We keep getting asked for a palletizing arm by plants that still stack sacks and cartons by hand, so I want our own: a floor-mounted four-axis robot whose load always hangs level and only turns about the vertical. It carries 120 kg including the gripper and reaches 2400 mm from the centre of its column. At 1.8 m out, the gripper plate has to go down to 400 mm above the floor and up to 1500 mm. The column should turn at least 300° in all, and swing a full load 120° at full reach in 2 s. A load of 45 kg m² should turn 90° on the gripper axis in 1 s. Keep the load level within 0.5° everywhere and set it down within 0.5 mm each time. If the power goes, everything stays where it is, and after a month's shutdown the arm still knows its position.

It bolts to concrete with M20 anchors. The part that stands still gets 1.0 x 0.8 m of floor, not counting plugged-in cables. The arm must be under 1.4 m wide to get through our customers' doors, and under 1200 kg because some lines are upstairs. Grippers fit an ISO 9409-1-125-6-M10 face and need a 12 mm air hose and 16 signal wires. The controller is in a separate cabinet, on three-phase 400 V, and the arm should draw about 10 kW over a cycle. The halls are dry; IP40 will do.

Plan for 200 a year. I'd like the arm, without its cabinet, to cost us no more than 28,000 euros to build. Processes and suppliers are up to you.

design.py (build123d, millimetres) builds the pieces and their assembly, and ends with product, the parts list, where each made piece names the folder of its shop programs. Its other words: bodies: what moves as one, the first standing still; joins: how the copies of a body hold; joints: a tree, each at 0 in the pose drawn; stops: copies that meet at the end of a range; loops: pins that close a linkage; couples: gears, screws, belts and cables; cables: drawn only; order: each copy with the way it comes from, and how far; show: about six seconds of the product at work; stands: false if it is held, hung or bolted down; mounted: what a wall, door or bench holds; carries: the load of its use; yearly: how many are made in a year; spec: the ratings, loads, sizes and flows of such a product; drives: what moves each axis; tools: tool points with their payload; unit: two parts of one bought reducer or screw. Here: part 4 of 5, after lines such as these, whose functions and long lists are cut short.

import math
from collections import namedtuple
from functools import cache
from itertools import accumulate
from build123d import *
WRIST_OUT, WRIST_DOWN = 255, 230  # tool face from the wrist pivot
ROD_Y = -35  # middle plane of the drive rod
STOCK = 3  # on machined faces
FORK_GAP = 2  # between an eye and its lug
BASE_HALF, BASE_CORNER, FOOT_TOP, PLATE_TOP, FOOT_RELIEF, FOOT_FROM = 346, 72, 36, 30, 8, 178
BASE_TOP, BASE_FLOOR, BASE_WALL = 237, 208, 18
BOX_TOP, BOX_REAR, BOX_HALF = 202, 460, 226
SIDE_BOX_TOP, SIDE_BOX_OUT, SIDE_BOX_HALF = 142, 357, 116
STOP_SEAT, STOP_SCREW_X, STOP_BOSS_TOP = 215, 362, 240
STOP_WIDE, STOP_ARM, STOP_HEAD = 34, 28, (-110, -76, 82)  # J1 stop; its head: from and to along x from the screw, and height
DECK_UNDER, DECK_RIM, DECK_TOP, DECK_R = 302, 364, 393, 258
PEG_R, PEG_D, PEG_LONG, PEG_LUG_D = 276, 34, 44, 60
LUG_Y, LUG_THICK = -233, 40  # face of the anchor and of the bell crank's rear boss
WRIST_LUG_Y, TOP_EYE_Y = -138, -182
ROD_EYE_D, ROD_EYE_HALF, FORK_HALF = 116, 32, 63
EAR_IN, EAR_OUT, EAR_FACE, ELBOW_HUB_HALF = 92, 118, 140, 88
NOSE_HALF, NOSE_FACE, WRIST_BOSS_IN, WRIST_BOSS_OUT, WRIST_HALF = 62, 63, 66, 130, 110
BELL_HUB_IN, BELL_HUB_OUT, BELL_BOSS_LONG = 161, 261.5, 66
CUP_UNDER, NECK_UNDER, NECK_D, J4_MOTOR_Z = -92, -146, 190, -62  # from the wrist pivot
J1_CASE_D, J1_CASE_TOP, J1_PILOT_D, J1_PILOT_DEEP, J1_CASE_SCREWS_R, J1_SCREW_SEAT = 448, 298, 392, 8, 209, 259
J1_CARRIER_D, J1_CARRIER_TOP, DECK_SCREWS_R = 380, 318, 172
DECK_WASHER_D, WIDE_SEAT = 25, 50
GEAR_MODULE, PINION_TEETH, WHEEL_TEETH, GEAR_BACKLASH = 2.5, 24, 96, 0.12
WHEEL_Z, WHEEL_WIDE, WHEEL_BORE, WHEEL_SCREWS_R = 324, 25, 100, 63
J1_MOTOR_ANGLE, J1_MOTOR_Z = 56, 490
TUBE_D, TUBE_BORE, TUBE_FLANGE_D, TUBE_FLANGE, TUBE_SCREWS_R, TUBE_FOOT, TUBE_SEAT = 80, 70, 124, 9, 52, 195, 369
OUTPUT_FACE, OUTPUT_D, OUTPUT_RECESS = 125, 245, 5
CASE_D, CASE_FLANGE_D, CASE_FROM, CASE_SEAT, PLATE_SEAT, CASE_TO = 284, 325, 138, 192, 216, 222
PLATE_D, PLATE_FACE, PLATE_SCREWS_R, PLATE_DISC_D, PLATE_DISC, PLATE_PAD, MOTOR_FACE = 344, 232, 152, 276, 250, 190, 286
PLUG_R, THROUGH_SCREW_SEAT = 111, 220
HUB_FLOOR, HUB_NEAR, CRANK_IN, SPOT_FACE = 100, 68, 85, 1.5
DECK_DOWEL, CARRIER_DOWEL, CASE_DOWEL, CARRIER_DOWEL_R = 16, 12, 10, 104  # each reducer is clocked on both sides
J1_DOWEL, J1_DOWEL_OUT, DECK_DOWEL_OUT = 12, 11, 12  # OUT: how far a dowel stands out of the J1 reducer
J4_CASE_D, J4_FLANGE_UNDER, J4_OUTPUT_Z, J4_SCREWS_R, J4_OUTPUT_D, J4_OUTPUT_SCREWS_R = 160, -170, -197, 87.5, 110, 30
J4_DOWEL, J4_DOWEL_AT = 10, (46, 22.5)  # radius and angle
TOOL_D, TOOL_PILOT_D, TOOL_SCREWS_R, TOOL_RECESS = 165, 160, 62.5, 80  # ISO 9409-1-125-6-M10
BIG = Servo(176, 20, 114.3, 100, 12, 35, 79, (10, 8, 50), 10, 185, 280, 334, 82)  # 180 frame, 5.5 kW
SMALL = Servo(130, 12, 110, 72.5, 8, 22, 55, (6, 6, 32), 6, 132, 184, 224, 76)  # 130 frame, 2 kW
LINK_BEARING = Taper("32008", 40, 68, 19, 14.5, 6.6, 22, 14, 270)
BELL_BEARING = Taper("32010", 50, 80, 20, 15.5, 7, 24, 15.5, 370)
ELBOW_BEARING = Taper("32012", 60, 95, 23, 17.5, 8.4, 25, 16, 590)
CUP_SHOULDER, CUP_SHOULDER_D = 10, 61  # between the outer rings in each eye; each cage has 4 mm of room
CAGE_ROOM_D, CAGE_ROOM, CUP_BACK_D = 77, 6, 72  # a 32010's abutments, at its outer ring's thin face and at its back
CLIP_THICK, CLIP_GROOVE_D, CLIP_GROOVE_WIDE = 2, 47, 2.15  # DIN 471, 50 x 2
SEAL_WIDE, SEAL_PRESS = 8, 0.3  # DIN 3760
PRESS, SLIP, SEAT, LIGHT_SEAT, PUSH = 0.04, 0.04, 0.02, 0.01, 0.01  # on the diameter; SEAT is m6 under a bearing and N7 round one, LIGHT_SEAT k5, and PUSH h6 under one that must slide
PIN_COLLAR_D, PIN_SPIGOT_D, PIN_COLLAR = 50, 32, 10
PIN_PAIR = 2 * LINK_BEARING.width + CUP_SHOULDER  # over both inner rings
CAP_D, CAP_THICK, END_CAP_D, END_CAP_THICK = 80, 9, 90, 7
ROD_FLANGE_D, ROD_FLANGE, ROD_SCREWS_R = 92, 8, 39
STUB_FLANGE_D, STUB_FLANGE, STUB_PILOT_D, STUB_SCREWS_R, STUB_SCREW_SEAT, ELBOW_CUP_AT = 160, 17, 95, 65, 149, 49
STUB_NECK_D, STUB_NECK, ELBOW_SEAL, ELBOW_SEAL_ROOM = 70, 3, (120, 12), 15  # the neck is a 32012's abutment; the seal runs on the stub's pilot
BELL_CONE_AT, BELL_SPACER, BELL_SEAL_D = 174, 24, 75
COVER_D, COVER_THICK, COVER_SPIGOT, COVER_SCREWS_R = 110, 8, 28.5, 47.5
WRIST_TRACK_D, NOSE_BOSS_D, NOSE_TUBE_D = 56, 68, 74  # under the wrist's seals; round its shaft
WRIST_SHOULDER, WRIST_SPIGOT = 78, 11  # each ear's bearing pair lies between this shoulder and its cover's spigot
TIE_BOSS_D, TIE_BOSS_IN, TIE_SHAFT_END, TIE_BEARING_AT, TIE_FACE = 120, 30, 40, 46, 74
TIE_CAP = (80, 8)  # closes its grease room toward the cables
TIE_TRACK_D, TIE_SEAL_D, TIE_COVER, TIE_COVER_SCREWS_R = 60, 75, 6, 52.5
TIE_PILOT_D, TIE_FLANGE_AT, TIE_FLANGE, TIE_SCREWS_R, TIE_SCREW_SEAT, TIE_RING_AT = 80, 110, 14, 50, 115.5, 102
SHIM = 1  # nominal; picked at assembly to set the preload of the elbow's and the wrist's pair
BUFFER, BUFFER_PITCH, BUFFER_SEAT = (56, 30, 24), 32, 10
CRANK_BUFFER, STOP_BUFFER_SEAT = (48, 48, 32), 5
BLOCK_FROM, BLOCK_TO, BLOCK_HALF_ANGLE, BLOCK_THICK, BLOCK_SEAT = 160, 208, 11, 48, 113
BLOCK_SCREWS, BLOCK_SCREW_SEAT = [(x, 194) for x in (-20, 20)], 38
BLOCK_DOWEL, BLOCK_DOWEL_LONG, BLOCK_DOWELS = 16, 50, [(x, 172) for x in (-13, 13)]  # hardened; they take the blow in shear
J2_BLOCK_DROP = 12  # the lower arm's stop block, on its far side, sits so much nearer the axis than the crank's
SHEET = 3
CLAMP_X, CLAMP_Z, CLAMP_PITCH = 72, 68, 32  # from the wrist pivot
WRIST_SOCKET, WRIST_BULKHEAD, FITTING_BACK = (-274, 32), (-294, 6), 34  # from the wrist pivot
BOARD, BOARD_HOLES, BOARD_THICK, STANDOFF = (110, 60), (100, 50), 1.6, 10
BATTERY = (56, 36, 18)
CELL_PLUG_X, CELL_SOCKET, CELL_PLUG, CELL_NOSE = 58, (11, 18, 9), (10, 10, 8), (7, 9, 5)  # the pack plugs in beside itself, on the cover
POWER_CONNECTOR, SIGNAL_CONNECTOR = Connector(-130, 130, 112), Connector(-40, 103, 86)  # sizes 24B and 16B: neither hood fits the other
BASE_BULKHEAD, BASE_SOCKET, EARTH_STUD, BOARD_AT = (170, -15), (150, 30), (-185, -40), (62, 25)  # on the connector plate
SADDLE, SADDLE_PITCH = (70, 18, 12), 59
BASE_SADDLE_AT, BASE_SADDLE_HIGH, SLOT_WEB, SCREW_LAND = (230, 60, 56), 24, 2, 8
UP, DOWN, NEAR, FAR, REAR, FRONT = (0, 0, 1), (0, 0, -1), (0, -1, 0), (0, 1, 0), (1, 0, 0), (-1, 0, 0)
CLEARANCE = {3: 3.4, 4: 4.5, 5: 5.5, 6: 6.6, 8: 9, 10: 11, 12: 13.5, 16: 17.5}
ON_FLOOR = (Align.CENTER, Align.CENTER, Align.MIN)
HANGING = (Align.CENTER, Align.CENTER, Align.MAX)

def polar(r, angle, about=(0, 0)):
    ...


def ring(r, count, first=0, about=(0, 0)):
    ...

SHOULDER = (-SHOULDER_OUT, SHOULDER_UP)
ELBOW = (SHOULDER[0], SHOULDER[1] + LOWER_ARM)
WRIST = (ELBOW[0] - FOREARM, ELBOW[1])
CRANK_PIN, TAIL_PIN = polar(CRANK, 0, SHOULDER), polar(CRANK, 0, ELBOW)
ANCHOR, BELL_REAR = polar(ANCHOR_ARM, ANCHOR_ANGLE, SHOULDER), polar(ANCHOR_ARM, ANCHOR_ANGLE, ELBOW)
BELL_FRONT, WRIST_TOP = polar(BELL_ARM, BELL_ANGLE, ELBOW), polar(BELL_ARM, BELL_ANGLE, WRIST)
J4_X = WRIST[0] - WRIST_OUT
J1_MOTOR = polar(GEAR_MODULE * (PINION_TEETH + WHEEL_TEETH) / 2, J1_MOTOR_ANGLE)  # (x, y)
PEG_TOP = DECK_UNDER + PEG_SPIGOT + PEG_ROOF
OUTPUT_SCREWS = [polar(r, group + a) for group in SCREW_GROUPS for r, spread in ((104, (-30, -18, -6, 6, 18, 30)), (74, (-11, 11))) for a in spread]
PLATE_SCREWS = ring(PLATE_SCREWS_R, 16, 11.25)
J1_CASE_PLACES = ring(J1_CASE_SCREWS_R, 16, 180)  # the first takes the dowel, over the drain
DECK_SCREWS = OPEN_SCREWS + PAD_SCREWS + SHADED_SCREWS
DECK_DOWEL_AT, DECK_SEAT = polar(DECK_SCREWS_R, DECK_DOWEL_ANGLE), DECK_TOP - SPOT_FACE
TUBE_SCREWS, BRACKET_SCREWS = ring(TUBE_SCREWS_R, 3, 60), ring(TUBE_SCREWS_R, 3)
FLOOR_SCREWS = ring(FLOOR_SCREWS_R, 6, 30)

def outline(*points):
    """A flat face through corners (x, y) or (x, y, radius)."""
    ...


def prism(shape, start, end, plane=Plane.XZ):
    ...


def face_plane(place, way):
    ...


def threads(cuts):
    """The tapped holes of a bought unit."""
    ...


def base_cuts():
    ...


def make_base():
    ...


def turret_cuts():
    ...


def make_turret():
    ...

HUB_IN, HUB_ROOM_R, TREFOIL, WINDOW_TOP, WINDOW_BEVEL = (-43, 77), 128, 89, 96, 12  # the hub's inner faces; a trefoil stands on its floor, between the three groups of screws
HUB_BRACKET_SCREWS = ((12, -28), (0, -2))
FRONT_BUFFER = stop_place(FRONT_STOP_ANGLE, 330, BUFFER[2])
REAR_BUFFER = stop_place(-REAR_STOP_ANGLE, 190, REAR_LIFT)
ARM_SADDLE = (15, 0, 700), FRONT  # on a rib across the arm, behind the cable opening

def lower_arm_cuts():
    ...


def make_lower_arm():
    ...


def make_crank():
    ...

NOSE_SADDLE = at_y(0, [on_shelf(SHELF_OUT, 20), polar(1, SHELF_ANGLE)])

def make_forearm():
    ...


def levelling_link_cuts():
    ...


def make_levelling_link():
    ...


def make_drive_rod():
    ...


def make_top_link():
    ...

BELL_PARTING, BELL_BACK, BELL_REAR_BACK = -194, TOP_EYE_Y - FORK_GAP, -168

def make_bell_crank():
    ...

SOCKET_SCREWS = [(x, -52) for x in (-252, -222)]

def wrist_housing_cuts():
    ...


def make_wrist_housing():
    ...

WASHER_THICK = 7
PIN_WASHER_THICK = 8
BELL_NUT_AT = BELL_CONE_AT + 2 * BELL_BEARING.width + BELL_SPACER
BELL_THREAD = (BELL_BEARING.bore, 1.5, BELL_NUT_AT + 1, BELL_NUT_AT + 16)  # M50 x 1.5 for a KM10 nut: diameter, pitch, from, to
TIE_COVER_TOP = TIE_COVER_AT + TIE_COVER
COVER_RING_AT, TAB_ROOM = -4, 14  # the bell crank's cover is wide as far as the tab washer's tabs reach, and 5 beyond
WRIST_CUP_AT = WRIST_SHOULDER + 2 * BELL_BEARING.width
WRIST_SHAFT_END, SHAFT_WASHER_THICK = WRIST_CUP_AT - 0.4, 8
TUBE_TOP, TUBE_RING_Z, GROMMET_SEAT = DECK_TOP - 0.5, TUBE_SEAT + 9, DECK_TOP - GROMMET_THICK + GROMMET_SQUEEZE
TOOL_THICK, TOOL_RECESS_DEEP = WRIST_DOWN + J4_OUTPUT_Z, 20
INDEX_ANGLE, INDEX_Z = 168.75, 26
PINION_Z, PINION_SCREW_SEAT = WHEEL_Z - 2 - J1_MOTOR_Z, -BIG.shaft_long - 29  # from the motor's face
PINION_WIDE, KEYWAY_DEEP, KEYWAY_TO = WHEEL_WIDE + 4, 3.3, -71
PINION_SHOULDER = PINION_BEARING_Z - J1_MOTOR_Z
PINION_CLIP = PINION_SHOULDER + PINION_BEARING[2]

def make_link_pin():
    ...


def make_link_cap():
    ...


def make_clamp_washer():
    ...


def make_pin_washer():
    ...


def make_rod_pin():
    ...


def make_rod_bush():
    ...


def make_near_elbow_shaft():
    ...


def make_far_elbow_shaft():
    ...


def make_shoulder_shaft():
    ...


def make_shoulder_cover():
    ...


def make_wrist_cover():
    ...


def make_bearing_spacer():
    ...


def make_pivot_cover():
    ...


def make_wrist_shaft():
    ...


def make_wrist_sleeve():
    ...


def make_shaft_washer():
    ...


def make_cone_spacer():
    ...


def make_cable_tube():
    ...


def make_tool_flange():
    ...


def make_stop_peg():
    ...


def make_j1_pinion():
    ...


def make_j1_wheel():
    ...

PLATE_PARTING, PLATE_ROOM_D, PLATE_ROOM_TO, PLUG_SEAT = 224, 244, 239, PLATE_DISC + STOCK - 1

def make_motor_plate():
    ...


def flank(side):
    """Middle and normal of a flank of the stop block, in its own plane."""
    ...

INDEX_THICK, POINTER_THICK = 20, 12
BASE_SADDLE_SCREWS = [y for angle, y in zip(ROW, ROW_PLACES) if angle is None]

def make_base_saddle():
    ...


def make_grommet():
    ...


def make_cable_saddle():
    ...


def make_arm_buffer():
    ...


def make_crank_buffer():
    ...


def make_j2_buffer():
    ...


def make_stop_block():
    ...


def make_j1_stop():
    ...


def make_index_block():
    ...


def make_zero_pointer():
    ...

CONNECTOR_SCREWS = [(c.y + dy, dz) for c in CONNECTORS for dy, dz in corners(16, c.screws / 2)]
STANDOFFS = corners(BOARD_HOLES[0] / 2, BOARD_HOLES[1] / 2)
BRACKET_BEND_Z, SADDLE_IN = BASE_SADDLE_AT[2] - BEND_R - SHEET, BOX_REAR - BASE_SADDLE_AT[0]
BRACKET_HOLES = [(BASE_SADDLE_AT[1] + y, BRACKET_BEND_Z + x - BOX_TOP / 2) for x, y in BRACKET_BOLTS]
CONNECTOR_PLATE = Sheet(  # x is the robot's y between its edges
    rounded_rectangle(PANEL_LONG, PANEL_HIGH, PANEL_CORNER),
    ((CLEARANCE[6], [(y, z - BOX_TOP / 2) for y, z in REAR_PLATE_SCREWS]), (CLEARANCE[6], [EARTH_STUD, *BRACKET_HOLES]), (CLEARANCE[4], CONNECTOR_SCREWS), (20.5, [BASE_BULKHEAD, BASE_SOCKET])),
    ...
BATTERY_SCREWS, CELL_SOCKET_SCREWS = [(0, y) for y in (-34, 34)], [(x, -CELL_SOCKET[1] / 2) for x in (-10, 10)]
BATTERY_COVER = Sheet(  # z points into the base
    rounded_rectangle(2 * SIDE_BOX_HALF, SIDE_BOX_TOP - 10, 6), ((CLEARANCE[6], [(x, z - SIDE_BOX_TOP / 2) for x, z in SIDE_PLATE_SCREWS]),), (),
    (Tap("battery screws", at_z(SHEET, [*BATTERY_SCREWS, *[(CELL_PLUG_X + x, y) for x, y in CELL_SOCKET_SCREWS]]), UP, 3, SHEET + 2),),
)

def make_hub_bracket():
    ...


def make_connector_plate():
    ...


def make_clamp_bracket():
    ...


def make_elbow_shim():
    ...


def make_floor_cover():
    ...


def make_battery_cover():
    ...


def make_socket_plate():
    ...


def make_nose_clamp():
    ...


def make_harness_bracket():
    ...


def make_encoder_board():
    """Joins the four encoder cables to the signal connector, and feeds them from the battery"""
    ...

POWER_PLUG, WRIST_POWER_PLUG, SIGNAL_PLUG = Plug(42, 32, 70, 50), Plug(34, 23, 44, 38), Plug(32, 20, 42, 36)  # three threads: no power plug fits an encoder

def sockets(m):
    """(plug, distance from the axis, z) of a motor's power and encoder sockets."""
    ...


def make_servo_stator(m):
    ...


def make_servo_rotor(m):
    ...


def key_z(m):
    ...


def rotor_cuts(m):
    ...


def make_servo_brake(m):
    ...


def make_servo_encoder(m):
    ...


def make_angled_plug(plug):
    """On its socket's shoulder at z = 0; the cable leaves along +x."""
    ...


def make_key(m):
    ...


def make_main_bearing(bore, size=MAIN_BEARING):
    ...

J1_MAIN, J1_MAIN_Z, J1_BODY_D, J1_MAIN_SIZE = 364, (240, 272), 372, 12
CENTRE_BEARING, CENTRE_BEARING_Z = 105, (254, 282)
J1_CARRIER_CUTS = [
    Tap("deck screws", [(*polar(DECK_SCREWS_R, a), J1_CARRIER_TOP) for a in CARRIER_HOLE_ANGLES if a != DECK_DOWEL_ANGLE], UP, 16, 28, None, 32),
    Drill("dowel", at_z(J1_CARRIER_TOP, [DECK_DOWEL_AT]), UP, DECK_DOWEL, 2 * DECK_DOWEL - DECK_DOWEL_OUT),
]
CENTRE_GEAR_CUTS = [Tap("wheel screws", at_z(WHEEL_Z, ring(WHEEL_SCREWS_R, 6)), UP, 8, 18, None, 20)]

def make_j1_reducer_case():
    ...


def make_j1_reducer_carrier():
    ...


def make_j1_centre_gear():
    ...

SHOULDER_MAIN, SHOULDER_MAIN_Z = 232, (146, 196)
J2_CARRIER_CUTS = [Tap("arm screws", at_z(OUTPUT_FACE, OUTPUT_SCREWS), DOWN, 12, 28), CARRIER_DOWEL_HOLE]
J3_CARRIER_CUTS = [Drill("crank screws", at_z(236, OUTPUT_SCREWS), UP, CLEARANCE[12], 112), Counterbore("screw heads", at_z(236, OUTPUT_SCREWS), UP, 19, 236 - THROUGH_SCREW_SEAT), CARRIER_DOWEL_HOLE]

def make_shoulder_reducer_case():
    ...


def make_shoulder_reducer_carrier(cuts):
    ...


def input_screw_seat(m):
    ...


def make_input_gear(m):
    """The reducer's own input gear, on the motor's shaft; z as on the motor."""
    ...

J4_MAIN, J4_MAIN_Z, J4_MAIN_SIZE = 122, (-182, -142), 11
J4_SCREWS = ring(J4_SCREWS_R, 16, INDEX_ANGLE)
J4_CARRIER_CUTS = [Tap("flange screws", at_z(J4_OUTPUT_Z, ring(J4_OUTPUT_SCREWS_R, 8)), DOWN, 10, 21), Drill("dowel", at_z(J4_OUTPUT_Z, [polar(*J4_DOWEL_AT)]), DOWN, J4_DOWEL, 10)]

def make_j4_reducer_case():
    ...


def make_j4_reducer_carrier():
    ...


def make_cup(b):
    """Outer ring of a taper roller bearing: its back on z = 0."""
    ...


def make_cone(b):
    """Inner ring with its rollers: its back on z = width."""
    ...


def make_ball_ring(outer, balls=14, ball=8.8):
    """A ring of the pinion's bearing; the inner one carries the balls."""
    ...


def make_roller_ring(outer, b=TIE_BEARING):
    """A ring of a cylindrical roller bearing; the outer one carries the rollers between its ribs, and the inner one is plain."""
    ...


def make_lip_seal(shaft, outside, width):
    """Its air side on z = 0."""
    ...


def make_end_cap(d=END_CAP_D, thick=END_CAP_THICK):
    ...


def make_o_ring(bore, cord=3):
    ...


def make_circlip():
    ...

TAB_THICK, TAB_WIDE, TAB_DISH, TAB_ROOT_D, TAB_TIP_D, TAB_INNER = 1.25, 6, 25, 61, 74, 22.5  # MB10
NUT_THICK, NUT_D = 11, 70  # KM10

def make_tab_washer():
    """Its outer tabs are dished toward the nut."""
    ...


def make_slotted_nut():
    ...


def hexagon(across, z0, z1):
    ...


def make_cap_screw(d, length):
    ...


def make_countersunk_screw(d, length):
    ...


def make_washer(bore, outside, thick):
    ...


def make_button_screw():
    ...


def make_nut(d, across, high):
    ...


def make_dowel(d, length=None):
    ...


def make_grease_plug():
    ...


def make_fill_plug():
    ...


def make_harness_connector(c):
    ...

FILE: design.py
def make_panel_fitting(steps):
    """A user socket or air bulkhead, M20 x 1.5, with a swivel entry behind: steps (diameter, to z) in front of its hexagon."""
    with BuildPart() as fitting:
        Cylinder(10, 14, align=HANGING)
        Cylinder(8.5, FITTING_BACK, align=HANGING)
        add(hexagon(24, 0, 6))
        for d, z in steps:
            Cylinder(d / 2, z, align=ON_FLOOR)
        with Locations((0, 0, steps[-1][1])):
            Cylinder(6, 10, align=HANGING, mode=Mode.SUBTRACT)
    return fitting.part


TERMINAL_THICK, BARREL_D, BARREL_FROM, BARREL_LONG = 1, 5.6, 12.2, 6.2


def make_ring_terminal():
    with BuildPart() as terminal:
        with BuildSketch() as tongue:
            Circle(6)
            Rectangle(BARREL_FROM + 0.6, 0.85 * BARREL_D, align=(Align.MIN, Align.CENTER))
            Circle(3.2, mode=Mode.SUBTRACT)
        extrude(tongue.sketch, TERMINAL_THICK)
        with BuildSketch(Plane.YZ.offset(BARREL_FROM)) as barrel:
            with Locations((0, BARREL_D / 2)):
                Circle(BARREL_D / 2)
                Circle(BARREL_D / 2 - TERMINAL_THICK, mode=Mode.SUBTRACT)
        extrude(barrel.sketch, BARREL_LONG)
    return terminal.part


def make_standoff():
    with BuildPart() as standoff:
        add(hexagon(5.5, 0, STANDOFF))
        Cylinder(1.5, SHEET, align=HANGING)
        with Locations((0, 0, STANDOFF)):
            Cylinder(1.5, 7, align=HANGING, mode=Mode.SUBTRACT)
    return standoff.part


def make_battery():
    with BuildPart() as pack:
        with BuildSketch() as cells:
            RectangleRounded(BATTERY[1], BATTERY[0], 6)
        extrude(cells.sketch, BATTERY[2])
        with BuildSketch() as ears:
            RectangleRounded(16, 78, 4)
            with Locations(*[(0, y) for _, y in BATTERY_SCREWS]):
                Circle(CLEARANCE[3] / 2, mode=Mode.SUBTRACT)
        extrude(ears.sketch, 3)
    return pack.part


def make_battery_socket():
    """Its mouth on y = 0, and a ramp on top for the plug's latch."""
    (wide, long, high), (nose_wide, nose_long, nose_high) = CELL_SOCKET, CELL_NOSE
    with BuildPart() as socket:
        with BuildSketch() as ears:
            with Locations((0, -long / 2)):
                RectangleRounded(28, 8, 3)
            with Locations(*CELL_SOCKET_SCREWS):
                Circle(CLEARANCE[3] / 2, mode=Mode.SUBTRACT)
        extrude(ears.sketch, 3)
        Box(wide, long, high, align=(Align.CENTER, Align.MAX, Align.MIN))
        add(prism(outline((-1, high), (-4, high + 1), (-4, high)), -2, 2, Plane.YZ))
        with Locations((0, 0, high / 2)):
            Box(nose_wide + 0.1, 2 * nose_long + 1, nose_high + 0.1, mode=Mode.SUBTRACT)
    return socket.part


def make_battery_plug():
    (wide, long, high), top = CELL_PLUG, CELL_SOCKET[2]
    with BuildPart() as plug:
        with Locations((0, 0, top / 2)):
            Box(wide, long, high, align=(Align.CENTER, Align.MIN, Align.CENTER))
            Box(*CELL_NOSE, align=(Align.CENTER, Align.MAX, Align.CENTER))
        latch = ((3, -1), (3, 1.2), (-4.1, 1.2), (-4.1, 0.2), (-5, 0.2), (-7, 2.2), (long, 2.2), (long, 1.2), (4.2, 1.2), (4.2, -1))
        add(prism(outline(*[(y, top + z) for y, z in latch]), -2, 2, Plane.YZ))
    return plug.part


# ---------------------------------------------------------------- places
FLIP = Rot(180, 0, 0)


def near(centre, y=0):
    """A place on a pin's axis, its z toward -y."""
    return Pos(centre[0], y, centre[1]) * Rot(90, 0, 0)


def far(centre, y=0):
    return Pos(centre[0], y, centre[1]) * Rot(0, 0, 180) * Rot(90, 0, 0)


def on(place, z, points=((0, 0),), turn=Rot()):
    return [place * Pos(x, y, z) * turn for x, y in points]


def shift(centre):
    return Pos(centre[0], 0, centre[1])


def plug_place(motor, m, k, turn):
    """The place of the angled plug on socket k of a motor; turn 0 sends its cable toward the flange."""
    _, seat, z = sockets(m)[k]
    return motor * Pos(0, -seat, z) * Rot(90, 0, 0) * Rot(0, 0, turn - 90)


FLOOR = Pos()
LINK_PIVOTS = [near(ANCHOR, LUG_Y), near(BELL_REAR, LUG_Y), near(WRIST_TOP, WRIST_LUG_Y), near(BELL_FRONT, TOP_EYE_Y)]
LUG_BACKS = [-LUG_THICK, LUG_Y - BELL_REAR_BACK, -LUG_THICK, -LUG_THICK]
ROD_PIVOTS = [near(CRANK_PIN, ROD_Y), near(TAIL_PIN, ROD_Y)]
PAIRS = [p * Pos(0, 0, PIN_COLLAR + PIN_PAIR / 2) for p in LINK_PIVOTS] + ROD_PIVOTS
LINK_BEARINGS = [p * side * Pos(0, 0, CUP_SHOULDER / 2) for p in PAIRS for side in (FLIP, Rot())]
ELBOWS, WRISTS, SHOULDERS = ([near(c), far(c)] for c in (ELBOW, WRIST, SHOULDER))
BELL_CUP_AT = BELL_CONE_AT + BELL_BEARING.width
BELL_BEARINGS = [*on(ELBOWS[0], BELL_CUP_AT, turn=FLIP), *on(ELBOWS[0], BELL_CUP_AT + BELL_SPACER), *[q for p in WRISTS for q in (*on(p, WRIST_SHOULDER), *on(p, WRIST_CUP_AT, turn=FLIP))]]
BELL_COVER_AT = BELL_CUP_AT + BELL_SPACER + BELL_BEARING.cup + COVER_SPIGOT  # 0.5 short of the hub, so that it clamps both outer rings
COVERS = [*on(ELBOWS[0], BELL_COVER_AT), *[p * Pos(0, 0, WRIST_BOSS_OUT) for p in WRISTS]]
CAPS = [p * Pos(0, 0, PIN_COLLAR + PIN_PAIR) for p in LINK_PIVOTS]
J4 = Pos(J4_X, 0, WRIST[1])
TOOL = J4 * Pos(0, 0, -WRIST_DOWN)
BIG_MOTORS = [Pos(*J1_MOTOR, J1_MOTOR_Z) * Rot(0, 0, 90), SHOULDERS[1] * Pos(0, 0, MOTOR_FACE), SHOULDERS[0] * Pos(0, 0, MOTOR_FACE)]  # J1, J2, J3
J4_MOTOR = J4 * Pos(0, 0, J4_MOTOR_Z) * Rot(0, 0, 180)
J1_SHAFT = Pos(*J1_MOTOR, J1_MOTOR_Z) * Rot(0, 0, J1_MOTOR_ANGLE + 180)  # a tooth points at the wheel
WHEEL = Rot(0, 0, J1_MOTOR_ANGLE + 180 / WHEEL_TEETH)
BIG_SHAFTS = [J1_SHAFT, *BIG_MOTORS[1:]]
POWER_PLUGS = [plug_place(p, BIG, 0, 0) for p in BIG_MOTORS]
SIGNAL_PLUGS = [*[plug_place(p, BIG, 1, turn) for p, turn in zip(BIG_MOTORS, (-45, -45, 45))], plug_place(J4_MOTOR, SMALL, 1, -45)]
J4_POWER_PLUG = plug_place(J4_MOTOR, SMALL, 0, -45)
BLOCKS = [near(SHOULDER, -BLOCK_SEAT), far(SHOULDER, BLOCK_SEAT) * Pos(0, -J2_BLOCK_DROP)]  # J3, J2
ARM_BUFFERS = [shift(SHOULDER) * Plane(place, FAR, normal).location for place, normal in (FRONT_BUFFER, REAR_BUFFER)]
STOP_BUFFERS = [p * Plane(place, polar(1, 90 + side * BLOCK_HALF_ANGLE), normal).location for p in BLOCKS for side in (-1, 1) for place, normal in [flank(side)]]
REAR_PLATE = Plane((BOX_REAR, 0, BOX_TOP / 2), FAR, REAR).location
SIDE_PLATE = near((0, SIDE_BOX_TOP / 2), SIDE_BOX_OUT + SHEET)
CELL_PLUG_PLACE = SIDE_PLATE * Pos(CELL_PLUG_X, 0, SHEET)
WRIST_PLATE = near(WRIST, WRIST_HALF + SHEET)
USER_SOCKETS = [*on(REAR_PLATE, SHEET, [BASE_SOCKET]), *on(WRIST_PLATE, 0, [WRIST_SOCKET], FLIP)]
BULKHEADS = [*on(REAR_PLATE, SHEET, [BASE_BULKHEAD]), *on(WRIST_PLATE, 0, [WRIST_BULKHEAD], FLIP)]
HUB_BRACKET_PLACE = near(SHOULDER, TREFOIL)
CLAMP = Pos(WRIST[0] + CLAMP_X, 0, WRIST[1] + CLAMP_Z) * Rot(0, 0, 180)
SADDLES = [shift(centre) * Plane(place, FAR, Vector(FAR).cross(Vector(way))).location for centre, (place, way) in ((SHOULDER, ARM_SADDLE), (ELBOW, NOSE_SADDLE))]  # at the middle of the seat
BASE_SADDLE_PLACE = Plane(BASE_SADDLE_AT, FAR, REAR).location
BOARD_PLACE = REAR_PLATE * Pos(*BOARD_AT) * Rot(0, 180, 0)
EARTH = REAR_PLATE * Pos(*EARTH_STUD) * FLIP * Rot(0, 0, -90)
INDEX = TOOL * Rot(0, 0, INDEX_ANGLE) * Pos(0, 0, INDEX_Z - INDEX_THICK / 2)


def ports(place, cuts):
    return [place * face_plane(p, c.way).location for c in cuts if c.name == "grease port" for p in c.places]


def key_place(m):
    return Pos(m.shaft / 2 + KEYWAY_DEEP - 0.3 - m.key[1], 0, key_z(m)) * Plane.YZ.location


def each(piece, places):
    return [piece.moved(place) for place in places]


def cap_screws(d, length, *places):
    return each(make_cap_screw(d, length), [p for group in places for p in group])


if __name__ == "__main__":
    assembly = Compound(children=[
        make_base(),  # Base-1
        make_turret(),  # Turret-1
        shift(SHOULDER) * make_lower_arm(),  # Lower arm-1
        shift(SHOULDER) * make_crank(),  # Crank-1
        shift(ELBOW) * make_forearm(),  # Forearm-1
        shift(CRANK_PIN) * make_drive_rod(),  # Drive rod-1
        shift(ANCHOR) * make_levelling_link(),  # Levelling link-1
        shift(ELBOW) * make_bell_crank(),  # Bell crank-1
        shift(BELL_FRONT) * make_top_link(),  # Top link-1
        shift(WRIST) * make_wrist_housing(),  # Wrist housing-1
        TOOL * make_tool_flange(),  # Tool flange-1
        # J1
        make_j1_reducer_case(),  # J1 reducer case-1
        make_j1_reducer_carrier(),  # J1 reducer carrier-1
        *each(make_main_bearing(J1_MAIN, J1_MAIN_SIZE), [Pos(0, 0, z) for z in J1_MAIN_Z]),  # J1 main bearing
        *each(make_main_bearing(CENTRE_BEARING, J1_MAIN_SIZE), [Pos(0, 0, z) for z in CENTRE_BEARING_Z]),  # Centre gear bearing
        WHEEL * make_j1_centre_gear(),  # J1 centre gear-1
        WHEEL * Pos(0, 0, WHEEL_Z) * make_j1_wheel(),  # J1 wheel-1
        J1_SHAFT * make_j1_pinion(),  # J1 pinion-1
        J1_SHAFT * Pos(0, 0, PINION_SHOULDER) * make_ball_ring(True),  # Pinion bearing outer ring-1
        J1_SHAFT * Pos(0, 0, PINION_SHOULDER) * make_ball_ring(False),  # Pinion bearing inner ring-1
        J1_SHAFT * Pos(0, 0, PINION_CLIP) * make_circlip(),  # Pinion circlip-1
        make_cable_tube(),  # Cable tube-1
        Pos(0, 0, GROMMET_SEAT) * make_grommet(),  # Grommet-1
        Pos(0, 0, DECK_TOP) * make_harness_bracket(),  # Harness bracket-1
        Pos(0, 0, BASE_FLOOR - 11) * make_lip_seal(TUBE_D, 100, 10),  # Tube seal-1
        Pos(0, 0, BASE_TOP - 3.5) * make_o_ring(387),  # J1 case O-ring-1
        Pos(0, 0, J1_CARRIER_TOP - 8) * make_o_ring(375),  # J1 carrier O-ring-1
        Pos(*J1_CASE_PLACES[0], BASE_TOP - J1_DOWEL_OUT) * make_dowel(J1_DOWEL),  # J1 dowel-1
        *cap_screws(12, 45, on(FLOOR, J1_SCREW_SEAT, J1_CASE_PLACES[1:])),  # J1 case screw
        *cap_screws(8, 40, on(WHEEL, WHEEL_Z + WHEEL_WIDE, ring(WHEEL_SCREWS_R, 6))),  # Wheel screw
        *each(make_washer(17, DECK_WASHER_D, 3), on(FLOOR, DECK_SEAT, DECK_SCREWS)),  # Deck washer
        *cap_screws(16, 100, on(FLOOR, DECK_SEAT + 3, DECK_SCREWS)),  # Deck screw
        Pos(*DECK_DOWEL_AT, J1_CARRIER_TOP + DECK_DOWEL_OUT - 2 * DECK_DOWEL) * make_dowel(DECK_DOWEL),  # Deck dowel-1
        *each(make_countersunk_screw(6, 20), on(FLOOR, TUBE_SEAT - TUBE_FLANGE, TUBE_SCREWS, FLIP)),  # Tube screw
        *cap_screws(6, 12, on(FLOOR, DECK_TOP + SHEET, BRACKET_SCREWS)),  # Bracket screw
        *cap_screws(10, 50, on(J1_SHAFT, PINION_SCREW_SEAT, turn=FLIP)),  # Pinion screw
        Pos(-PEG_R, 0, DECK_UNDER) * make_stop_peg(),  # Stop peg-1
        near((STOP_SCREW_X, STOP_SEAT), STOP_WIDE / 2) * make_j1_stop(),  # J1 stop-1
        Pos(-PEG_R, 0, PEG_TOP) * make_countersunk_screw(10, 30),  # Peg screw-1
        *cap_screws(16, 50, on(FLOOR, STOP_SEAT + STOP_ARM, [(STOP_SCREW_X, 0)])),  # Stop screw
        # the motors of J1, J2 and J3
        *each(make_servo_stator(BIG), BIG_MOTORS),  # Servo stator
        *each(make_servo_rotor(BIG), BIG_SHAFTS),  # Servo rotor
        *each(make_servo_brake(BIG), BIG_MOTORS),  # Servo brake
        *each(make_servo_encoder(BIG), BIG_MOTORS),  # Servo encoder
        *each(make_key(BIG), [p * key_place(BIG) for p in BIG_SHAFTS]),  # Servo key
        *each(make_o_ring(118), [p * Pos(0, 0, 1.15) for p in BIG_MOTORS]),  # Servo O-ring
        *cap_screws(12, 45, on(BIG_MOTORS[0], BIG.flange, ring(BIG.bolt_r, 4, 45))),  # J1 servo screw
        *cap_screws(12, 45, *[on(p, BIG.flange, ring(BIG.bolt_r, 4, 45)) for p in BIG_MOTORS[1:]]),  # Servo screw

        *each(make_angled_plug(POWER_PLUG), POWER_PLUGS),  # Power plug
        *each(make_angled_plug(SIGNAL_PLUG), SIGNAL_PLUGS),  # Signal plug
        J4_POWER_PLUG * make_angled_plug(WRIST_POWER_PLUG),  # Wrist power plug-1
        # J2 and J3
        *each(make_shoulder_reducer_case(), SHOULDERS[::-1]),  # Shoulder reducer case
        SHOULDERS[1] * make_shoulder_reducer_carrier(J2_CARRIER_CUTS),  # J2 reducer carrier-1
        SHOULDERS[0] * make_shoulder_reducer_carrier(J3_CARRIER_CUTS),  # J3 reducer carrier-1
        *each(make_main_bearing(SHOULDER_MAIN), [p * Pos(0, 0, z) for p in SHOULDERS[::-1] for z in SHOULDER_MAIN_Z]),  # Shoulder main bearing
        *each(make_input_gear(BIG), BIG_MOTORS[1:]),  # Shoulder input gear
        *cap_screws(10, 40, *[on(p, input_screw_seat(BIG), turn=FLIP) for p in BIG_MOTORS[1:]]),  # Input gear screw
        *each(make_motor_plate(), SHOULDERS[::-1]),  # Motor plate
        *each(make_o_ring(258), [p * Pos(0, 0, CASE_TO - 1.15) for p in SHOULDERS[::-1]]),  # Plate O-ring
        *each(make_o_ring(227), [p * Pos(0, 0, OUTPUT_FACE + 1.15) for p in SHOULDERS[::-1]]),  # Carrier O-ring
        *cap_screws(12, 65, *[on(p, PLATE_FACE, PLATE_SCREWS) for p in SHOULDERS[::-1]]),  # Plate screw
        *each(make_fill_plug(), [q for p in SHOULDERS[::-1] for q in on(p, PLUG_SEAT, ring(PLUG_R, 2, 90))]),  # Fill plug
        *cap_screws(12, 50, on(SHOULDERS[1], HUB_FLOOR - STOCK + SPOT_FACE, OUTPUT_SCREWS, FLIP)),  # Arm screw
        *cap_screws(12, 120, on(SHOULDERS[0], THROUGH_SCREW_SEAT, OUTPUT_SCREWS)),  # Crank screw
        *each(make_dowel(CASE_DOWEL), [p * Pos(0, PLATE_SCREWS_R, CASE_SEAT - CASE_DOWEL) for p in SHOULDERS[::-1]]),  # Case dowel
        *each(make_dowel(CARRIER_DOWEL), [p * Pos(0, CARRIER_DOWEL_R, OUTPUT_FACE - CARRIER_DOWEL) for p in SHOULDERS[::-1]]),  # Carrier dowel
        SHOULDERS[0] * make_shoulder_shaft(),  # Shoulder shaft-1
        *cap_screws(8, 20, on(SHOULDERS[0], TIE_SCREW_SEAT, ring(TIE_SCREWS_R, 8, 22.5))),  # Shoulder shaft screw
        SHOULDERS[0] * Pos(0, 0, TIE_BEARING_AT) * make_roller_ring(True),  # Shoulder bearing outer ring-1
        SHOULDERS[0] * Pos(0, 0, TIE_BEARING_AT) * make_roller_ring(False),  # Shoulder bearing inner ring-1
        SHOULDERS[0] * Pos(0, 0, TIE_BEARING_AT - CLIP_THICK) * make_circlip(),  # Shoulder circlip-1
        SHOULDERS[0] * make_shoulder_cover(),  # Shoulder cover-1
        *each(make_countersunk_screw(5, 16), on(SHOULDERS[0], TIE_COVER_TOP, ring(TIE_COVER_SCREWS_R, 4, 45))),  # Shoulder cover screw
        SHOULDERS[0] * Pos(0, 0, TIE_COVER_TOP - 1) * FLIP * make_lip_seal(TIE_TRACK_D, TIE_SEAL_D, SEAL_WIDE),  # Shoulder seal-1
        SHOULDERS[0] * Pos(0, 0, TIE_BOSS_IN + TIE_CAP[1]) * FLIP * make_end_cap(*TIE_CAP),  # Hub cap-1
        HUB_BRACKET_PLACE * make_hub_bracket(),  # Hub bracket-1
        *cap_screws(6, 12, on(HUB_BRACKET_PLACE, SHEET, HUB_BRACKET_SCREWS)),  # Hub bracket screw
        *each(make_stop_block(), BLOCKS),  # Stop block
        *each(make_dowel(BLOCK_DOWEL + SEAT, BLOCK_DOWEL_LONG), [q for p in BLOCKS for q in on(p, -BLOCK_DOWEL_LONG / 2, BLOCK_DOWELS)]),  # Stop block dowel
        *cap_screws(10, 55, *[on(p, BLOCK_SCREW_SEAT, BLOCK_SCREWS) for p in BLOCKS]),  # Stop block screw
        *each(make_crank_buffer(), STOP_BUFFERS[:2]),  # Crank buffer
        *each(make_j2_buffer(), STOP_BUFFERS[2:]),  # J2 buffer
        *each(make_button_screw(), [p * Pos(0, 0, STOP_BUFFER_SEAT) for p in STOP_BUFFERS]),  # Crank buffer screw
        *each(make_arm_buffer(), ARM_BUFFERS),  # Arm buffer
        *cap_screws(6, 20, *[on(p, BUFFER_SEAT, ring(BUFFER_PITCH / 2, 2)) for p in ARM_BUFFERS]),  # Arm buffer screw
        # link pivots: anchor, bell crank rear, wrist top, bell crank front; then the rod's at crank and tail
        *each(make_link_pin(), LINK_PIVOTS),  # Link pin
        *each(make_pin_washer(), [p * Pos(0, 0, z) * FLIP for p, z in zip(LINK_PIVOTS, LUG_BACKS)]),  # Pin washer
        *cap_screws(12, 35, *[on(p, -LUG_THICK - PIN_WASHER_THICK, turn=FLIP) for p in (LINK_PIVOTS[0], *LINK_PIVOTS[2:])]),  # Pin screw
        *cap_screws(12, 60, on(LINK_PIVOTS[1], LUG_BACKS[1] - PIN_WASHER_THICK, turn=FLIP)),  # Long pin screw
        *each(make_cup(LINK_BEARING), LINK_BEARINGS),  # Link bearing outer ring
        *each(make_cone(LINK_BEARING), LINK_BEARINGS),  # Link bearing inner ring
        *each(make_cone_spacer(), [p * Pos(0, 0, -CUP_SHOULDER / 2) for p in PAIRS]),  # Cone spacer
        *each(make_lip_seal(PIN_COLLAR_D, LINK_BEARING.outside, SEAL_WIDE), [*[p * Pos(0, 0, FORK_GAP) for p in LINK_PIVOTS], *[p * side * Pos(0, 0, -ROD_EYE_HALF) for p in ROD_PIVOTS for side in (Rot(), FLIP)]]),  # Link seal
        *each(make_link_cap(), CAPS[:3]),  # Link cap
        CAPS[3] * make_clamp_washer(),  # Clamp washer-1
        *each(make_countersunk_screw(8, 25), [p * Pos(0, 0, z) for p, z in zip(CAPS, (*[CAP_THICK] * 3, WASHER_THICK))]),  # Cap screw
        LINK_PIVOTS[3] * Pos(0, 0, FORK_GAP + BELL_BOSS_LONG - END_CAP_THICK) * make_end_cap(),  # End cap-1
        *each(make_o_ring(75), [*[p * Pos(0, 0, 4.5) for p in CAPS[:3]], *[p * Pos(0, 0, COVER_RING_AT) for p in COVERS], Pos(0, 0, TUBE_RING_Z), SHOULDERS[0] * Pos(0, 0, TIE_RING_AT)]),  # O-ring
        *each(make_rod_pin(), ROD_PIVOTS),  # Rod pin
        *each(make_rod_bush(), ROD_PIVOTS),  # Rod bush
        *cap_screws(6, 20, *[on(p, FORK_HALF + ROD_FLANGE, ring(ROD_SCREWS_R, 4)) for p in ROD_PIVOTS]),  # Rod pin screw
        *each(make_countersunk_screw(10, 30), [p * Pos(0, 0, -FORK_HALF) * FLIP for p in ROD_PIVOTS]),  # Bush screw
        # elbow, bell crank and wrist pivot
        ELBOWS[0] * make_near_elbow_shaft(),  # Near elbow shaft-1
        ELBOWS[1] * make_far_elbow_shaft(),  # Far elbow shaft-1
        *cap_screws(10, 30, *[on(p, STUB_SCREW_SEAT, ring(STUB_SCREWS_R, 6, 30)) for p in ELBOWS]),  # Elbow screw
        *each(make_cup(ELBOW_BEARING), [p * Pos(0, 0, ELBOW_CUP_AT) for p in ELBOWS]),  # Elbow bearing outer ring
        *each(make_cone(ELBOW_BEARING), [p * Pos(0, 0, ELBOW_CUP_AT) for p in ELBOWS]),  # Elbow bearing inner ring
        *each(make_elbow_shim(), [p * Pos(0, 0, EAR_FACE) * Rot(0, 0, turn) for p in ELBOWS for turn in (0, 180)]),  # Elbow shim
        *each(make_lip_seal(STUB_PILOT_D, *ELBOW_SEAL), [p * Pos(0, 0, ELBOW_HUB_HALF - 1) * FLIP for p in ELBOWS]),  # Elbow seal
        *each(make_cup(BELL_BEARING), BELL_BEARINGS),  # Pivot bearing outer ring
        *each(make_cone(BELL_BEARING), BELL_BEARINGS),  # Pivot bearing inner ring
        ELBOWS[0] * Pos(0, 0, BELL_HUB_IN + 1) * make_lip_seal(60, BELL_SEAL_D, SEAL_WIDE),  # Bell crank seal-1
        ELBOWS[0] * Pos(0, 0, BELL_CUP_AT) * make_bearing_spacer(),  # Bearing spacer-1
        ELBOWS[0] * Pos(0, 0, BELL_NUT_AT) * make_tab_washer(),  # Tab washer-1
        ELBOWS[0] * Pos(0, 0, BELL_NUT_AT + TAB_THICK) * make_slotted_nut(),  # Slotted nut-1
        COVERS[0] * make_pivot_cover(),  # Pivot cover-1
        *each(make_wrist_cover(), COVERS[1:]),  # Wrist cover
        *cap_screws(5, 20, *[on(p, COVER_THICK, ring(COVER_SCREWS_R, 4, 45)) for p in COVERS]),  # Cover screw
        WRISTS[0] * make_wrist_shaft(),  # Wrist shaft-1
        WRISTS[1] * make_wrist_sleeve(),  # Wrist sleeve-1
        *each(make_shaft_washer(), [p * Pos(0, 0, WRIST_CUP_AT) for p in WRISTS]),  # Shaft washer
        *each(make_countersunk_screw(10, 30), [p * Pos(0, 0, WRIST_CUP_AT + SHAFT_WASHER_THICK) for p in WRISTS]),  # Wrist shaft screw
        *each(make_washer(CUP_BACK_D, 79.9, SHIM), [p * Pos(0, 0, WRIST_CUP_AT) for p in WRISTS]),  # Wrist shim
        *each(make_lip_seal(WRIST_TRACK_D, CUP_BACK_D, SEAL_WIDE), [p * Pos(0, 0, WRIST_BOSS_IN + 0.5) for p in WRISTS]),  # Wrist seal
        CLAMP * make_nose_clamp(),  # Nose clamp-1
        *cap_screws(6, 12, on(CLAMP, SHEET, ring(CLAMP_PITCH / 2, 2, 90))),  # Clamp screw
        *each(make_cable_saddle(), [p * Pos(0, 0, -SADDLE[2] / 2) for p in SADDLES]),  # Cable saddle
        *cap_screws(5, 25, *[on(p * Rot(-90, 0, 0), SADDLE[1], ring(SADDLE_PITCH / 2, 2)) for p in SADDLES]),  # Saddle screw
        # J4
        J4 * make_j4_reducer_case(),  # J4 reducer case-1
        J4 * make_j4_reducer_carrier(),  # J4 reducer carrier-1
        *each(make_main_bearing(J4_MAIN, J4_MAIN_SIZE), [J4 * Pos(0, 0, z) for z in J4_MAIN_Z]),  # J4 main bearing
        J4_MOTOR * make_input_gear(SMALL),  # J4 input gear-1
        J4 * Pos(0, 0, -137) * make_o_ring(155),  # J4 case O-ring-1
        *cap_screws(8, 40, on(J4, J4_FLANGE_UNDER, J4_SCREWS[1:], FLIP)),  # J4 case screw
        J4 * Rot(0, 0, INDEX_ANGLE) * Pos(0, 0, J4_FLANGE_UNDER - POINTER_THICK) * make_zero_pointer(),  # Zero pointer-1
        *cap_screws(8, 50, on(J4, J4_FLANGE_UNDER - POINTER_THICK, J4_SCREWS[:1], FLIP)),  # Pointer screw
        *cap_screws(10, 30, on(TOOL, TOOL_RECESS_DEEP, ring(J4_OUTPUT_SCREWS_R, 8), FLIP)),  # Flange screw
        J4 * Pos(*polar(*J4_DOWEL_AT), J4_OUTPUT_Z - J4_DOWEL) * make_dowel(J4_DOWEL),  # J4 dowel-1
        INDEX * make_index_block(),  # Index block-1
        INDEX * Pos(TOOL_D / 2 + 12, 0, INDEX_THICK / 2) * Rot(0, 90, 0) * make_countersunk_screw(6, 20),  # Index screw-1
        J4_MOTOR * make_servo_stator(SMALL),  # Wrist servo stator-1
        J4_MOTOR * make_servo_rotor(SMALL),  # Wrist servo rotor-1
        J4_MOTOR * make_servo_brake(SMALL),  # Wrist servo brake-1
        J4_MOTOR * make_servo_encoder(SMALL),  # Wrist servo encoder-1
        J4_MOTOR * key_place(SMALL) * make_key(SMALL),  # Wrist servo key-1
        J4_MOTOR * Pos(0, 0, 1.15) * make_o_ring(114),  # Wrist servo O-ring-1
        *cap_screws(8, 25, on(J4_MOTOR, SMALL.flange, ring(SMALL.bolt_r, 4, 45))),  # Wrist servo screw
        *cap_screws(6, 25, on(J4_MOTOR, input_screw_seat(SMALL), turn=FLIP)),  # J4 gear screw
        *each(make_grease_plug(), [*ports(FLOOR, base_cuts()), *ports(shift(SHOULDER), lower_arm_cuts()), *ports(shift(ANCHOR), levelling_link_cuts()), *ports(shift(WRIST), wrist_housing_cuts()), *ports(FLOOR, turret_cuts())]),  # Grease plug
        # connectors and the encoders' battery
        REAR_PLATE * make_connector_plate(),  # Connector plate-1
        SIDE_PLATE * make_battery_cover(),  # Battery cover-1
        WRIST_PLATE * make_socket_plate(),  # Socket plate-1
        *cap_screws(6, 12, on(REAR_PLATE, SHEET, CONNECTOR_PLATE.holes[0][1]), on(SIDE_PLATE, 0, BATTERY_COVER.holes[0][1], FLIP), on(WRIST_PLATE, 0, SOCKET_SCREWS, FLIP)),  # Panel screw
        REAR_PLATE * Pos(POWER_CONNECTOR.y, 0, SHEET) * make_harness_connector(POWER_CONNECTOR),  # Harness connector-1
        REAR_PLATE * Pos(SIGNAL_CONNECTOR.y, 0, SHEET) * make_harness_connector(SIGNAL_CONNECTOR),  # Signal connector-1
        Plane((BOX_REAR, BASE_SADDLE_AT[1], BRACKET_BEND_Z), UP, FRONT).location * make_clamp_bracket(),  # Clamp bracket-1
        *cap_screws(6, 16, on(REAR_PLATE, SHEET, BRACKET_HOLES)),  # Clamp bracket screw
        *each(make_nut(6, 10, 5.2), on(REAR_PLATE, -SHEET, BRACKET_HOLES, FLIP)),  # Clamp bracket nut
        BASE_SADDLE_PLACE * Pos(0, 0, -SADDLE[2] / 2) * make_base_saddle(),  # Base saddle-1
        *cap_screws(5, 30, on(BASE_SADDLE_PLACE * Rot(-90, 0, 0), BASE_SADDLE_HIGH, [(y, 0) for y in BASE_SADDLE_SCREWS])),  # Base saddle screw
        *cap_screws(4, 12, on(REAR_PLATE, SHEET + 5, CONNECTOR_SCREWS)),  # Connector screw
        *each(make_nut(4, 7, 3.2), on(REAR_PLATE, 0, CONNECTOR_SCREWS, FLIP)),  # Connector nut
        *cap_screws(6, 12, on(REAR_PLATE, SHEET, [EARTH_STUD])),  # Earth screw
        EARTH * make_ring_terminal(),  # Earth terminal-1
        EARTH * Pos(0, 0, TERMINAL_THICK) * make_nut(6, 10, 5.2),  # Earth nut-1
        Pos(0, 0, FOOT_RELIEF - SHEET) * make_floor_cover(),  # Floor cover-1
        *each(make_button_screw(), on(FLOOR, FOOT_RELIEF - SHEET, FLOOR_SCREWS, FLIP)),  # Floor cover screw
        *each(make_panel_fitting(((26, 26), (20, 40), (16, 60))), USER_SOCKETS),  # User socket
        *each(make_panel_fitting(((20, 26),)), BULKHEADS),  # Air bulkhead
        *each(make_nut(20, 24, 3), [p * Pos(0, 0, -2 * SHEET) for p in USER_SOCKETS + BULKHEADS]),  # Panel nut
        *each(make_standoff(), on(BOARD_PLACE, 0, STANDOFFS)),  # Standoff
        BOARD_PLACE * Pos(0, 0, STANDOFF) * make_encoder_board(),  # Encoder board-1
        SIDE_PLATE * Pos(0, 0, SHEET) * make_battery(),  # Battery-1
        CELL_PLUG_PLACE * make_battery_socket(),  # Battery socket-1
        CELL_PLUG_PLACE * make_battery_plug(),  # Battery plug-1
        *cap_screws(3, 6, on(BOARD_PLACE, STANDOFF + BOARD_THICK, STANDOFFS), on(SIDE_PLATE, SHEET + 3, BATTERY_SCREWS), on(CELL_PLUG_PLACE, 3, CELL_SOCKET_SCREWS)),  # Board screw
    ])


# ---------------------------------------------------------------- product
YELLOW, BLACK, DARK, GREEN = "#f2cd1e paint", "#26262a paint", "blackened steel", "#cdeea0 plastic"
IRON, CRMO, C45, S355, SHEET_STEEL = "ductile iron", "alloy steel 42CrMo4", "steel C45", "structural steel S355", "mild steel S235"
ACETAL = "acetal (POM)"
BUFFER_PLASTIC = "TPU"


def n(name, *numbers):
    """Copies by number; a pair of numbers is a run."""
    return [f"{name}-{k}" for item in numbers or (1,) for k in (range(item[0], item[1] + 1) if isinstance(item, tuple) else (item,))]


def one(*names):
    return [f"{name}-1" for name in names]


def made(material, finish, *names):
    return {name: {"folder": name.lower().replace(" ", "_"), "material": material, "finish": finish} for name in names}


def bought(what, finish, grams, material="steel C45", **more):
    return {"bought": what, "finish": finish, "grams": grams, "material": material, **more}


def standard(finish, sizes):
    return {name: {"bought": size, "finish": finish} for name, size in sizes.items()}


def thread(male, d, pitch, start, end):
    return {"male": male, "d": d, "pitch": pitch, "from": list(start), "to": list(end)}


def servo(prefix, m, what, grams):
    stubs = [[thread(True, plug.thread, 1, (0, -seat, z), (0, -seat - 12, z))] for plug, seat, z in sockets(m)]
    return {
        f"{prefix} stator": bought(what, BLACK, grams[0]), f"{prefix} rotor": bought(what, "ground steel", grams[1], threads=threads(rotor_cuts(m))),
        f"{prefix} brake": bought(what, BLACK, grams[2], threads=stubs[0]), f"{prefix} encoder": bought(what, BLACK, grams[3], "aluminium A380", threads=stubs[1]),
    }


def taper(prefix, b):
    what = f"taper roller bearing {b.name}, {b.bore} x {b.outside} x {b.width}"
    return {f"{prefix} bearing {part} ring": bought(what, "ground steel", round(b.grams * share), "bearing steel 100Cr6") for part, share in (("outer", 0.33), ("inner", 0.67))}


def lip_seal(size, grams):
    return bought(f"rotary shaft seal {size}, type A, nbr", "black rubber", grams, "rubber NBR")


def plug_entry(plug, what, grams):
    return bought(what, BLACK, grams, "zinc", threads=[thread(False, plug.thread, 1, (0, 0, 0), (0, 0, 13))])


J1_REDUCER = "hollow cycloidal reducer size 320C, 35.6 to 1, 3100 N m, with main bearings and centre gear"
SHOULDER_REDUCER = "cycloidal reducer size 500N, 325 mm flange, 144 to 1, 4900 N m, with main bearings and input gear"
J4_REDUCER = "cycloidal reducer size 40E, 57 to 1, 410 N m, with main bearings and input gear"
PANEL_THREAD = [thread(True, 20, 1.5, (0, 0, 0), (0, 0, -14))]
PIECES = {
    **made(IRON, YELLOW, "Base", "Turret", "Lower arm", "Crank", "Forearm", "Drive rod", "Levelling link", "Bell crank", "Top link", "Wrist housing", "Motor plate"),
    **made(CRMO, "ground steel", "Link pin", "Rod bush", "Wrist shaft", "Wrist sleeve", "Shoulder shaft"),
    **made(CRMO, DARK, "Stop peg"),
    **made(S355, DARK, "J1 stop"),
    **made(CRMO, YELLOW, "Rod pin", "Near elbow shaft", "Far elbow shaft"),
    **made(C45, YELLOW, "Pivot cover", "Wrist cover", "Shoulder cover", "Pin washer", "Stop block", "Zero pointer"),
    **made(C45, DARK, "Link cap", "Tool flange", "Index block", "Cable tube", "Clamp washer", "Shaft washer", "Bearing spacer"),
    **made(C45, "ground steel", "Cone spacer"),
    **made("steel DC01", "zinc steel", "Elbow shim"),
    # J1's gears are quenched and tempered to 320 HB as blanks, and hobbed last on their ground bores, so no quench moves their teeth.
    # Their flanks carry 440 MPa at rated and 700 at peak torque, and bear 800 for life. Case-hardened teeth would need a gear grinder
    **made(CRMO, "ground steel", "J1 pinion", "J1 wheel"),
    **made(BUFFER_PLASTIC, GREEN, "Arm buffer", "Crank buffer", "J2 buffer", "Grommet"),
    **made(SHEET_STEEL, BLACK, "Connector plate", "Battery cover", "Socket plate", "Nose clamp", "Harness bracket", "Clamp bracket", "Floor cover", "Hub bracket"),
    **made("FR4", "green plastic", "Encoder board"),
    **made(ACETAL, "black plastic", "Cable saddle", "Base saddle"),
    **servo("Servo", BIG, "AC servo motor 400 V 5.5 kW 21 A, 35 N m at 1500 rpm, 3000 rpm at most, with 24 V brake 48 N m and absolute encoder", (16500, 7000, 5500, 700)),
    **servo("Wrist servo", SMALL, "AC servo motor 400 V 2 kW, 9.5 N m at 2000 rpm, 3000 rpm at most, with 24 V brake 16 N m and absolute encoder", (5200, 2200, 1900, 450)),
    "J1 reducer case": bought(J1_REDUCER, YELLOW, 21000),
    "J1 reducer carrier": bought(J1_REDUCER, DARK, 53000, threads=threads(J1_CARRIER_CUTS)),
    "J1 main bearing": bought(J1_REDUCER, "ground steel", 1300, "bearing steel 100Cr6"),
    "Centre gear bearing": bought(J1_REDUCER, "ground steel", 320, "bearing steel 100Cr6"),
    "J1 centre gear": bought(J1_REDUCER, "ground steel", 4800, threads=threads(CENTRE_GEAR_CUTS)),
    "Shoulder reducer case": bought(SHOULDER_REDUCER, YELLOW, 12000),
    "J2 reducer carrier": bought(SHOULDER_REDUCER, YELLOW, 35000, threads=threads(J2_CARRIER_CUTS)),
    "J3 reducer carrier": bought(SHOULDER_REDUCER, YELLOW, 34000),
    "Shoulder main bearing": bought(SHOULDER_REDUCER, "ground steel", 1600, "bearing steel 100Cr6"),
    "Shoulder input gear": bought(SHOULDER_REDUCER, "ground steel", 1100),
    "J4 reducer case": bought(J4_REDUCER, YELLOW, 3700),
    "J4 reducer carrier": bought(J4_REDUCER, DARK, 5000, threads=threads(J4_CARRIER_CUTS)),
    "J4 main bearing": bought(J4_REDUCER, "ground steel", 300, "bearing steel 100Cr6"),
    "J4 input gear": bought(J4_REDUCER, "ground steel", 350),
    **taper("Link", LINK_BEARING), **taper("Pivot", BELL_BEARING), **taper("Elbow", ELBOW_BEARING),
    **{f"Pinion bearing {part} ring": bought("ball bearing 6010, 50 x 80 x 16", "ground steel", grams, "bearing steel 100Cr6") for part, grams in (("outer", 170), ("inner", 90))},
    **{f"Shoulder bearing {part} ring": bought("cylindrical roller bearing NU 2210 C3, 50 x 90 x 23", "ground steel", grams, "bearing steel 100Cr6") for part, grams in (("outer", 430), ("inner", 140))},
    "Shoulder seal": lip_seal("60 x 75 x 8", 26), "Tube seal": lip_seal("80 x 100 x 10", 60), "Link seal": lip_seal("50 x 68 x 8", 28), "Elbow seal": lip_seal("95 x 120 x 12", 100), "Bell crank seal": lip_seal("60 x 75 x 8", 26), "Wrist seal": lip_seal("56 x 72 x 8", 27),
    "End cap": bought("rubber-covered bore closing cap VK 90 x 7", "black rubber", 70, "rubber NBR"),
    "Hub cap": bought("rubber-covered bore closing cap VK 80 x 8", "black rubber", 60, "rubber NBR"),
    **standard("black rubber", {"O-ring": "ORING 75x3", "J1 case O-ring": "ORING 387x3", "J1 carrier O-ring": "ORING 375x3", "Servo O-ring": "ORING 118x3", "Plate O-ring": "ORING 258x3", "J4 case O-ring": "ORING 155x3", "Wrist servo O-ring": "ORING 114x3"}),
    **standard("black rubber", {"Carrier O-ring": "ORING 227x3"}),
    **standard("zinc steel", {"Connector nut": "ISO4032 M4", "Earth nut": "ISO4032 M6", "Earth screw": "ISO4762 M6x12", "Clamp bracket nut": "ISO4032 M6"}),
    "Wrist shim": bought("bearing shim ring 72 x 80 x 1, steel", "ground steel", 7, "steel DC01"),
    "Earth terminal": bought("uninsulated crimp ring terminal M6, 4-6 mm2", "tin", 2, "copper"),
    **{name: bought("shaft circlip DIN 471 50 x 2, groove 47 x 2.15", DARK, 10, "spring steel", flexible=True) for name in ("Pinion circlip", "Shoulder circlip")},
    "Tab washer": bought("tab washer MB10", "zinc steel", 16, SHEET_STEEL),

    "Slotted nut": bought("slotted lock nut KM10, M50 x 1.5", DARK, 140, threads=[thread(False, *BELL_THREAD[:2], (0, 0, 0), (0, 0, NUT_THICK))]),
    "Servo key": bought("parallel key DIN6885 A 10 x 8 x 50", "ground steel", 30), "Wrist servo key": bought("parallel key DIN6885 A 6 x 6 x 32", "ground steel", 9),
    "Stop block dowel": bought("hardened dowel pin ISO 8734 16 m6 x 50", "ground steel", 78, "bearing steel 100Cr6"),
    "Deck washer": bought("hardened seal washer M16, 25 x 3, with bonded nbr lip", "zinc steel", 6),
    "Grease plug": bought("taper screw plug DIN906 M16x1.5, hexagon socket 8", YELLOW, 13, threads=[thread(True, 16, 1.5, (0, 0, 0), (0, 0, -10))]),
    "Fill plug": bought("screw plug DIN908 M16x1.5 with seal, hexagon socket 8", YELLOW, 23, threads=[thread(True, 16, 1.5, (0, 0, 0), (0, 0, -12))]),
    "Power plug": plug_entry(POWER_PLUG, "keyed angled motor plug M32, 4 + 2 poles, 630 V 60 A", 260),
    "Wrist power plug": plug_entry(WRIST_POWER_PLUG, "keyed angled motor plug M23, 4 + 2 poles, 630 V 20 A", 140),
    "Signal plug": plug_entry(SIGNAL_PLUG, "keyed angled encoder plug M20, 8 poles, 60 V 3 A", 120),
    "Harness connector": bought("rectangular connector size 24B with two locking levers and screen frame, modules 690 V 70 A", "aluminium", 520, "aluminium A380"),
    "Signal connector": bought("rectangular connector size 16B with two locking levers, 250 V 10 A", "aluminium", 330, "aluminium A380"),
    "User socket": bought("panel socket M20 with angled entry, 16 poles, 24 V 2 A", "#77777c paint", 90, "zinc", threads=PANEL_THREAD),
    "Air bulkhead": bought("push-in bulkhead swivel elbow M20 for 12 mm tube", "nickel", 55, "brass C360", threads=PANEL_THREAD),
    "Panel nut": bought("hex lock nut M20x1.5, 24 across flats, 3 high", "nickel", 5, "brass C360", threads=[thread(False, 20, 1.5, (0, 0, 0), (0, 0, 3))]),
    "Standoff": bought("male-female hexagon standoff M3 x 10 + 3", "brass", 2, "brass C360", threads=[thread(True, 3, 0.5, (0, 0, 0), (0, 0, -SHEET)), thread(False, 3, 0.5, (0, 0, STANDOFF), (0, 0, STANDOFF - 7))]),
    "Battery": bought("primary encoder battery pack 3.6 V 5.2 Ah with fuse and lead", "blue plastic", 55, "ABS"),
    "Battery plug": bought("keyed latching plug, 2 poles, 3 A, crimped to the pack's lead", "white plastic", 1, "PA6"),
    "Battery socket": bought("keyed socket with screw ears, 2 poles, 3 A", "white plastic", 2, "PA6"),
    # The cap screws are class 12.9 and set in thread locker, which a size's name can't say
    **standard(YELLOW, {
        "Deck screw": "ISO4762 M16x100", "Plate screw": "ISO4762 M12x65", "Arm screw": "ISO4762 M12x50", "Stop block screw": "ISO4762 M10x55", "Pin screw": "ISO4762 M12x35", "Long pin screw": "ISO4762 M12x60",
        "Rod pin screw": "ISO4762 M6x20", "Cover screw": "ISO4762 M5x20", "J4 case screw": "ISO4762 M8x40", "Pointer screw": "ISO4762 M8x50", "J1 servo screw": "ISO4762 M12x45",
    }),
